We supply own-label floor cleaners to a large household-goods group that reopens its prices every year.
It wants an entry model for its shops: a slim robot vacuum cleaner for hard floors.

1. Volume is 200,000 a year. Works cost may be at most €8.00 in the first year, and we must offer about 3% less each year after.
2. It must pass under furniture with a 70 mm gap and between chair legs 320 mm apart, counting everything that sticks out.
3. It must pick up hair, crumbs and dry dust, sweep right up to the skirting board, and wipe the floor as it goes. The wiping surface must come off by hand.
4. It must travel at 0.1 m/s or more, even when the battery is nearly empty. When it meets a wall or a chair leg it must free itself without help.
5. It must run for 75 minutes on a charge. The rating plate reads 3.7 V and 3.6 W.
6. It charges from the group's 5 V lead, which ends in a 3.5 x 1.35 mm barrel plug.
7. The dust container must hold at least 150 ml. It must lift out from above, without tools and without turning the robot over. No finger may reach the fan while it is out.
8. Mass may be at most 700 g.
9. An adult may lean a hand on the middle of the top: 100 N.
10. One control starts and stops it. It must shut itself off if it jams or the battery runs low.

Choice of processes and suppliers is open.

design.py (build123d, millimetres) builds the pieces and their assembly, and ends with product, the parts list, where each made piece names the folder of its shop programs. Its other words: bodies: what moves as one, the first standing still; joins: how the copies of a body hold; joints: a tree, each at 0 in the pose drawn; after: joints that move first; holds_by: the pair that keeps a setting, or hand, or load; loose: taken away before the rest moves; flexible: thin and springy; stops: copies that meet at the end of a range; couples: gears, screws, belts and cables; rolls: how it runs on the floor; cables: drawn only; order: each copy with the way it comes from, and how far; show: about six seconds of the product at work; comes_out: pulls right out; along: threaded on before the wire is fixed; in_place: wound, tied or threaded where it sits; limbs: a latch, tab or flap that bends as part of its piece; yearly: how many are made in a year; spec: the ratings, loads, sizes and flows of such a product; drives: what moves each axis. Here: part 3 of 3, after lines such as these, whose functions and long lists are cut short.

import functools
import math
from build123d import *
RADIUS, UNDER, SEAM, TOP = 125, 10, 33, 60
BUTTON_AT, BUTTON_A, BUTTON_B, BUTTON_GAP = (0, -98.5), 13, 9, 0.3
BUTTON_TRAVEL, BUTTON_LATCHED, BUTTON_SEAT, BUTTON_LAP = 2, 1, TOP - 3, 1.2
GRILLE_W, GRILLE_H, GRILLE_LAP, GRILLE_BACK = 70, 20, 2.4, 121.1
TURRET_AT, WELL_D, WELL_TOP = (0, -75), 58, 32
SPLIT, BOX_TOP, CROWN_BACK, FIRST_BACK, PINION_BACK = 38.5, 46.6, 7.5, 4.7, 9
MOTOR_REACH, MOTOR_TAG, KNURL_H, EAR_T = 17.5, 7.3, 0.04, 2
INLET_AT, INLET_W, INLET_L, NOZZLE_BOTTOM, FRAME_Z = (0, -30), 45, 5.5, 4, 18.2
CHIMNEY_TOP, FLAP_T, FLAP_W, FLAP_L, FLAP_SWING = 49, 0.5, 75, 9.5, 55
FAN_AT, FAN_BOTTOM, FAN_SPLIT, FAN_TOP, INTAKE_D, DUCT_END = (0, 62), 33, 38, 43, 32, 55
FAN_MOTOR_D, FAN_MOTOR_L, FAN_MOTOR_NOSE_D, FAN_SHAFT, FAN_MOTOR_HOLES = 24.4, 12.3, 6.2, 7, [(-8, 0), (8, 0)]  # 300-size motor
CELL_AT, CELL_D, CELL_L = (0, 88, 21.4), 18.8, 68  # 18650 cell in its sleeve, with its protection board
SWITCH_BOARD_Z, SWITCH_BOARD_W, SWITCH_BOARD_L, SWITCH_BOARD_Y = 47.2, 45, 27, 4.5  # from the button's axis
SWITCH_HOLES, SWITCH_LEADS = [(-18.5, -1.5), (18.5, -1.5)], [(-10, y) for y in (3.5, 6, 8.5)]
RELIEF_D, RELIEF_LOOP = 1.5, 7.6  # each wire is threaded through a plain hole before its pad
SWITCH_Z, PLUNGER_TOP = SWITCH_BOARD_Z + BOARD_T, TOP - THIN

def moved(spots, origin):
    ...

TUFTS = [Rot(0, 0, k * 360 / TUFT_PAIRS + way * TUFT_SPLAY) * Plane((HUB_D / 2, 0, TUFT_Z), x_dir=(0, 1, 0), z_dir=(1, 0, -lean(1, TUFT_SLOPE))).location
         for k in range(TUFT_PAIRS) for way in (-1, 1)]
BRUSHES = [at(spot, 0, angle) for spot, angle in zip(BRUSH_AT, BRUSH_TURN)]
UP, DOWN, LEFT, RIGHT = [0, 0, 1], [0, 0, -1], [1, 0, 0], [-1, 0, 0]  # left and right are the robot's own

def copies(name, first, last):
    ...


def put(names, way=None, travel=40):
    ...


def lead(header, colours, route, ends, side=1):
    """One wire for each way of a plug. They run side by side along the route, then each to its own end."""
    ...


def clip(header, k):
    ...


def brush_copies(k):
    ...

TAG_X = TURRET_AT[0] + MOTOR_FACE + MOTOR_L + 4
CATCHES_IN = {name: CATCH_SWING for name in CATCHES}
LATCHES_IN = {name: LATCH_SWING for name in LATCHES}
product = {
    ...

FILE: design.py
    # Rails: VUSB, 5 V 0.5 A from the charging socket J1 to the charger U1; VBAT, 3.7 V from the cell, behind the protection board in its sleeve;
    # VM, 3.7 V 1 A from VBAT through the 1.5 A resettable fuse F1, for motors, button and lamp; RUN, 3.7 V 0.4 mA from VM through the button, for U2 and the gates.
    # Cell and thermistor, 1 A (2.4 A at start): cell lead, BT1. Drive motor, 0.35 A: Q1, drive lead, J3. Fan motor, 0.6 A: Q2, fan lead, J4.
    # Button and lamp: switch lead, J5; the button starts and cuts both motors. U2 and U3 also cut both when either stalls, the cell is down to 3.1 V
    # or the charger is plugged in, and keep them off until the button is switched off and on again.
    "cables": [
        *lead("drive", ("red", "black"),
              [((-100, -14, 39), (0, -1, -0.2)), ((-100, -40, 26), (0.2, -1, -0.5)), clip("drive", 0), ((-42, -89, 14), (1, -0.7, 0)), ((-20, -106, 14), (1, -0.5, 0)),
               clip("drive", 1), ((20, -106, 14), (1, 0.5, 0)), ((45, -87, 14), (1, 0.6, 0)), ((68, -77, 17), (1, 0.2, 0.3))],
              [[((TAG_X + 9, TURRET_AT[1] + y, SPLIT - 8), UP), ((TAG_X, TURRET_AT[1] + y, SPLIT), RIGHT)] for y in (-MOTOR_TAG, MOTOR_TAG)], -1),
        *lead("fan", ("red", "black"),
              [((-96, 27, 39), (0.5, 1, 0)), ((-83, 34, 27), (1, 0.2, -1)), clip("fan", 0), ((-28, 50, 15), (0.6, 1, 0.1))],
              [[((FAN_AT[0] - 9.2, FAN_AT[1] + y, FAN_BOTTOM - FAN_MOTOR_L - 1.7), LEFT)] for y in (1.5, -1.5)]),
        *lead("cell", ("red", "black", "white"),
              [((-103, 27, 40), (0.7, 1, 0)), ((-93, 39, 31), (0.3, 1, -1)), clip("cell", 0), clip("cell", 1), ((-50, 86, 22), (1, 0.3, 0.4))],
              [[((-CELL_L / 2, CELL_AT[1] + y, CELL_AT[2] + 3), LEFT)] for y in (1.5, 0, -1.5)]),
        *lead("switch", ("red", "yellow", "black"),
              [((-109, -14, 40), (0.1, -1, 0)), ((-99, -48, 39), (0.5, -1, 0)), ((-62, -80, 37), (1, -0.7, 0)), ((-29, -93, 37), (1, -0.1, 0))],
              [[((x - RELIEF_LOOP, y, SWITCH_BOARD_Z - 1), UP), ((x - RELIEF_LOOP, y, SWITCH_Z), UP), ((x - RELIEF_LOOP / 2, y, SWITCH_Z + RELIEF_LOOP / 2), LEFT), ((x, y, SWITCH_Z), DOWN)]
               for x, y in moved(SWITCH_LEADS, BUTTON_AT)], -1),
    ],
    "order": [
        {"group": "motor", "steps": [put(["Drive motor-1", "Drive motor shaft-1"]), put("Motor pinion-1", RIGHT, 12), put("Capacitor-1", LEFT, 10)]},
        {"group": "third gear", "steps": [put("Pulley shaft-1"), put("Third gear-1", DOWN, 20)]},
        {"group": "gearbox", "steps": [
            put("Gearbox cover-1"), put(copies("Gear pin", 1, 2), DOWN), put("Output gear-1", DOWN), put("@third gear", DOWN), put("Second gear-1", DOWN), put("@motor", DOWN),
            put("First gear-1", DOWN), put("Gearbox-1", DOWN), put(copies("Gearbox screw", 1, 3), UP), put("Pulley gear-1", UP), put("Idler gear-1", UP), put("Idler pin-1", UP)]},
        *[{"group": f"drive wheel {k}", "steps": [put(f"Drive wheel-{k}"), put(f"Drive tyre-{k}", way, 20)]} for k, way in ((1, LEFT), (2, RIGHT))],
        {"group": "axle", "steps": [put("Axle-1"), put("Axle pinion-1", RIGHT, 25), put("@drive wheel 1", RIGHT, 20), put("@drive wheel 2", LEFT, 20)]},
        *[{"group": f"rear wheel {k}", "steps": [put(f"Rear wheel-{k}"), put(f"Rear tyre-{k}", way, 20), put(f"Wheel pin-{k}", way, 30)]} for k, way in ((1, LEFT), (2, RIGHT))],
        {"group": "fan", "steps": [
            put("Fan housing-1"), put(["Fan motor-1", "Fan motor shaft-1"], DOWN), put(copies("Fan motor screw", 1, 2), UP), put("Impeller-1", UP), put("Cell pad-1", DOWN)]},
        {"group": "main board", "steps": [put("Main board-1"), put(["Charging socket-1", *copies("Two-way header", 1, 2), *copies("Three-way header", 1, 2)], UP, 15)]},
        {"group": "switch board", "steps": [put("Switch board-1"), put(["Switch-1", "Switch plunger-1"], UP, 15)]},
        {"group": "top", "steps": [put("Top shell-1"), put(["Lamp guide-1", "Button-1"], DOWN), put("@switch board", DOWN), put(copies("Board screw", 3, 4), DOWN)]},
        {"group": "filter", "steps": [put("Filter frame-1"), put("Filter-1", [0, -1, 0], 15)]},
        {"group": "bin", "steps": [put("Bin-1"), put("Flap-1", UP), put("@filter", UP, 50), put("Bin cover-1", UP)]},
        *[{"group": f"brush {k}", "steps": [put(f"Brush hub-{k}"), *[put(name, list(Plane(BRUSHES[k - 1] * root).z_dir), 12) for name, root in zip(brush_copies(k)[1:], TUFTS)]]} for k in (1, 2)],
        # From above. The brush shafts stand in the jig's square nests, which hold them up and against turning, and the base is lowered over them
        put(copies("Brush shaft", 1, 2)), put("Base-1", UP, 60), put(copies("Brush pulley", 1, 2), UP), put(copies("Pulley screw", 1, 2), UP),
        put("@gearbox", UP, 50), put(copies("Gearbox screw", 4, 6), UP),
        {"put": copies("Belt", 1, 2), "in_place": "wound"},  # endless rings, stretched over their pulleys
        put("Inlet lip-1", UP, 60), put("Inlet frame-1", UP, 60), put(copies("Inlet screw", 1, 3), UP), put("Inlet seal-1", UP),
        put("Cell buffer-1", UP), put("Cell-1", UP, 50), put("@fan", UP, 50), put("Fan cover-1", UP), put(copies("Fan screw", 1, 4), UP), put("Fan seal-1", UP),
        put("@main board", UP), put(copies("Board screw", 1, 2), UP), put([*copies("Two-way plug", 1, 2), *copies("Three-way plug", 1, 2)], UP),
        put("Grille-1", UP), put("@top", UP, 50), put("@bin", UP, 50), put("Lid-1", UP),
        # Turned over once, from below
        put(copies("Shell screw", 1, 6), DOWN, 55),
        put("Turret-1", DOWN), put("Crown gear-1", DOWN), put("Crown screw-1", DOWN), put("@axle", DOWN), put("Turret cover-1", DOWN), put(copies("Turret screw", 1, 2), DOWN),
        put("@rear wheel 1", DOWN), put("@rear wheel 2", DOWN), put(copies("Hook patch", 1, 2), DOWN, 15), put("Mop pad-1", DOWN, 15),
        put("@brush 1", DOWN, 20), put("@brush 2", DOWN, 20),
    ],
    "show": [
        {"move": {"button": BUTTON_TRAVEL}, "seconds": 0.2},
        {"light": True, "move": {"button": BUTTON_LATCHED, "flap": FLAP_SWING}, "seconds": 0.1},
        {"light": True, "move": {"spindle": 690, "axle": 1035, "fan": 7200}, "seconds": 1.6, "steady": True},
        {"light": True, "move": {"spindle": 1050, "fan": 12600}, "seconds": 1.2, "steady": True},
        {"light": True, "move": {"spindle": 1520, "axle": 1740, "fan": 17550}, "seconds": 1.1, "steady": True},
        {"light": True, "move": {"button": BUTTON_TRAVEL}, "seconds": 0.1},
        {"light": False, "move": {"button": 0, "flap": 0}, "seconds": 0.2},
        {"move": CATCHES_IN, "seconds": 0.1},
        {"move": {"lid": 90}, "seconds": 0.8},
        {"move": LATCHES_IN, "seconds": 0.1},
        {"move": {"bin": 50}, "seconds": 0.7},
    ],
    "spec": {
        "size": [None, None, TOP], "grams": 530,
        "loads": [{"on": "Lid-1", "newtons": 100, "way": DOWN, "at": [0, 0, TOP]}],  # a hand leans on it
        "volts": 3.7, "watts": 3.6, "run_hours": 1.25,
        "flows": [{"of": "air", "in": [*INLET_AT, NOZZLE_BOTTOM + 2], "out": [0, GRILLE_BACK - 2, FAN_SPLIT], "open": {"flap": FLAP_SWING}, "bore": 5}],
    },
}
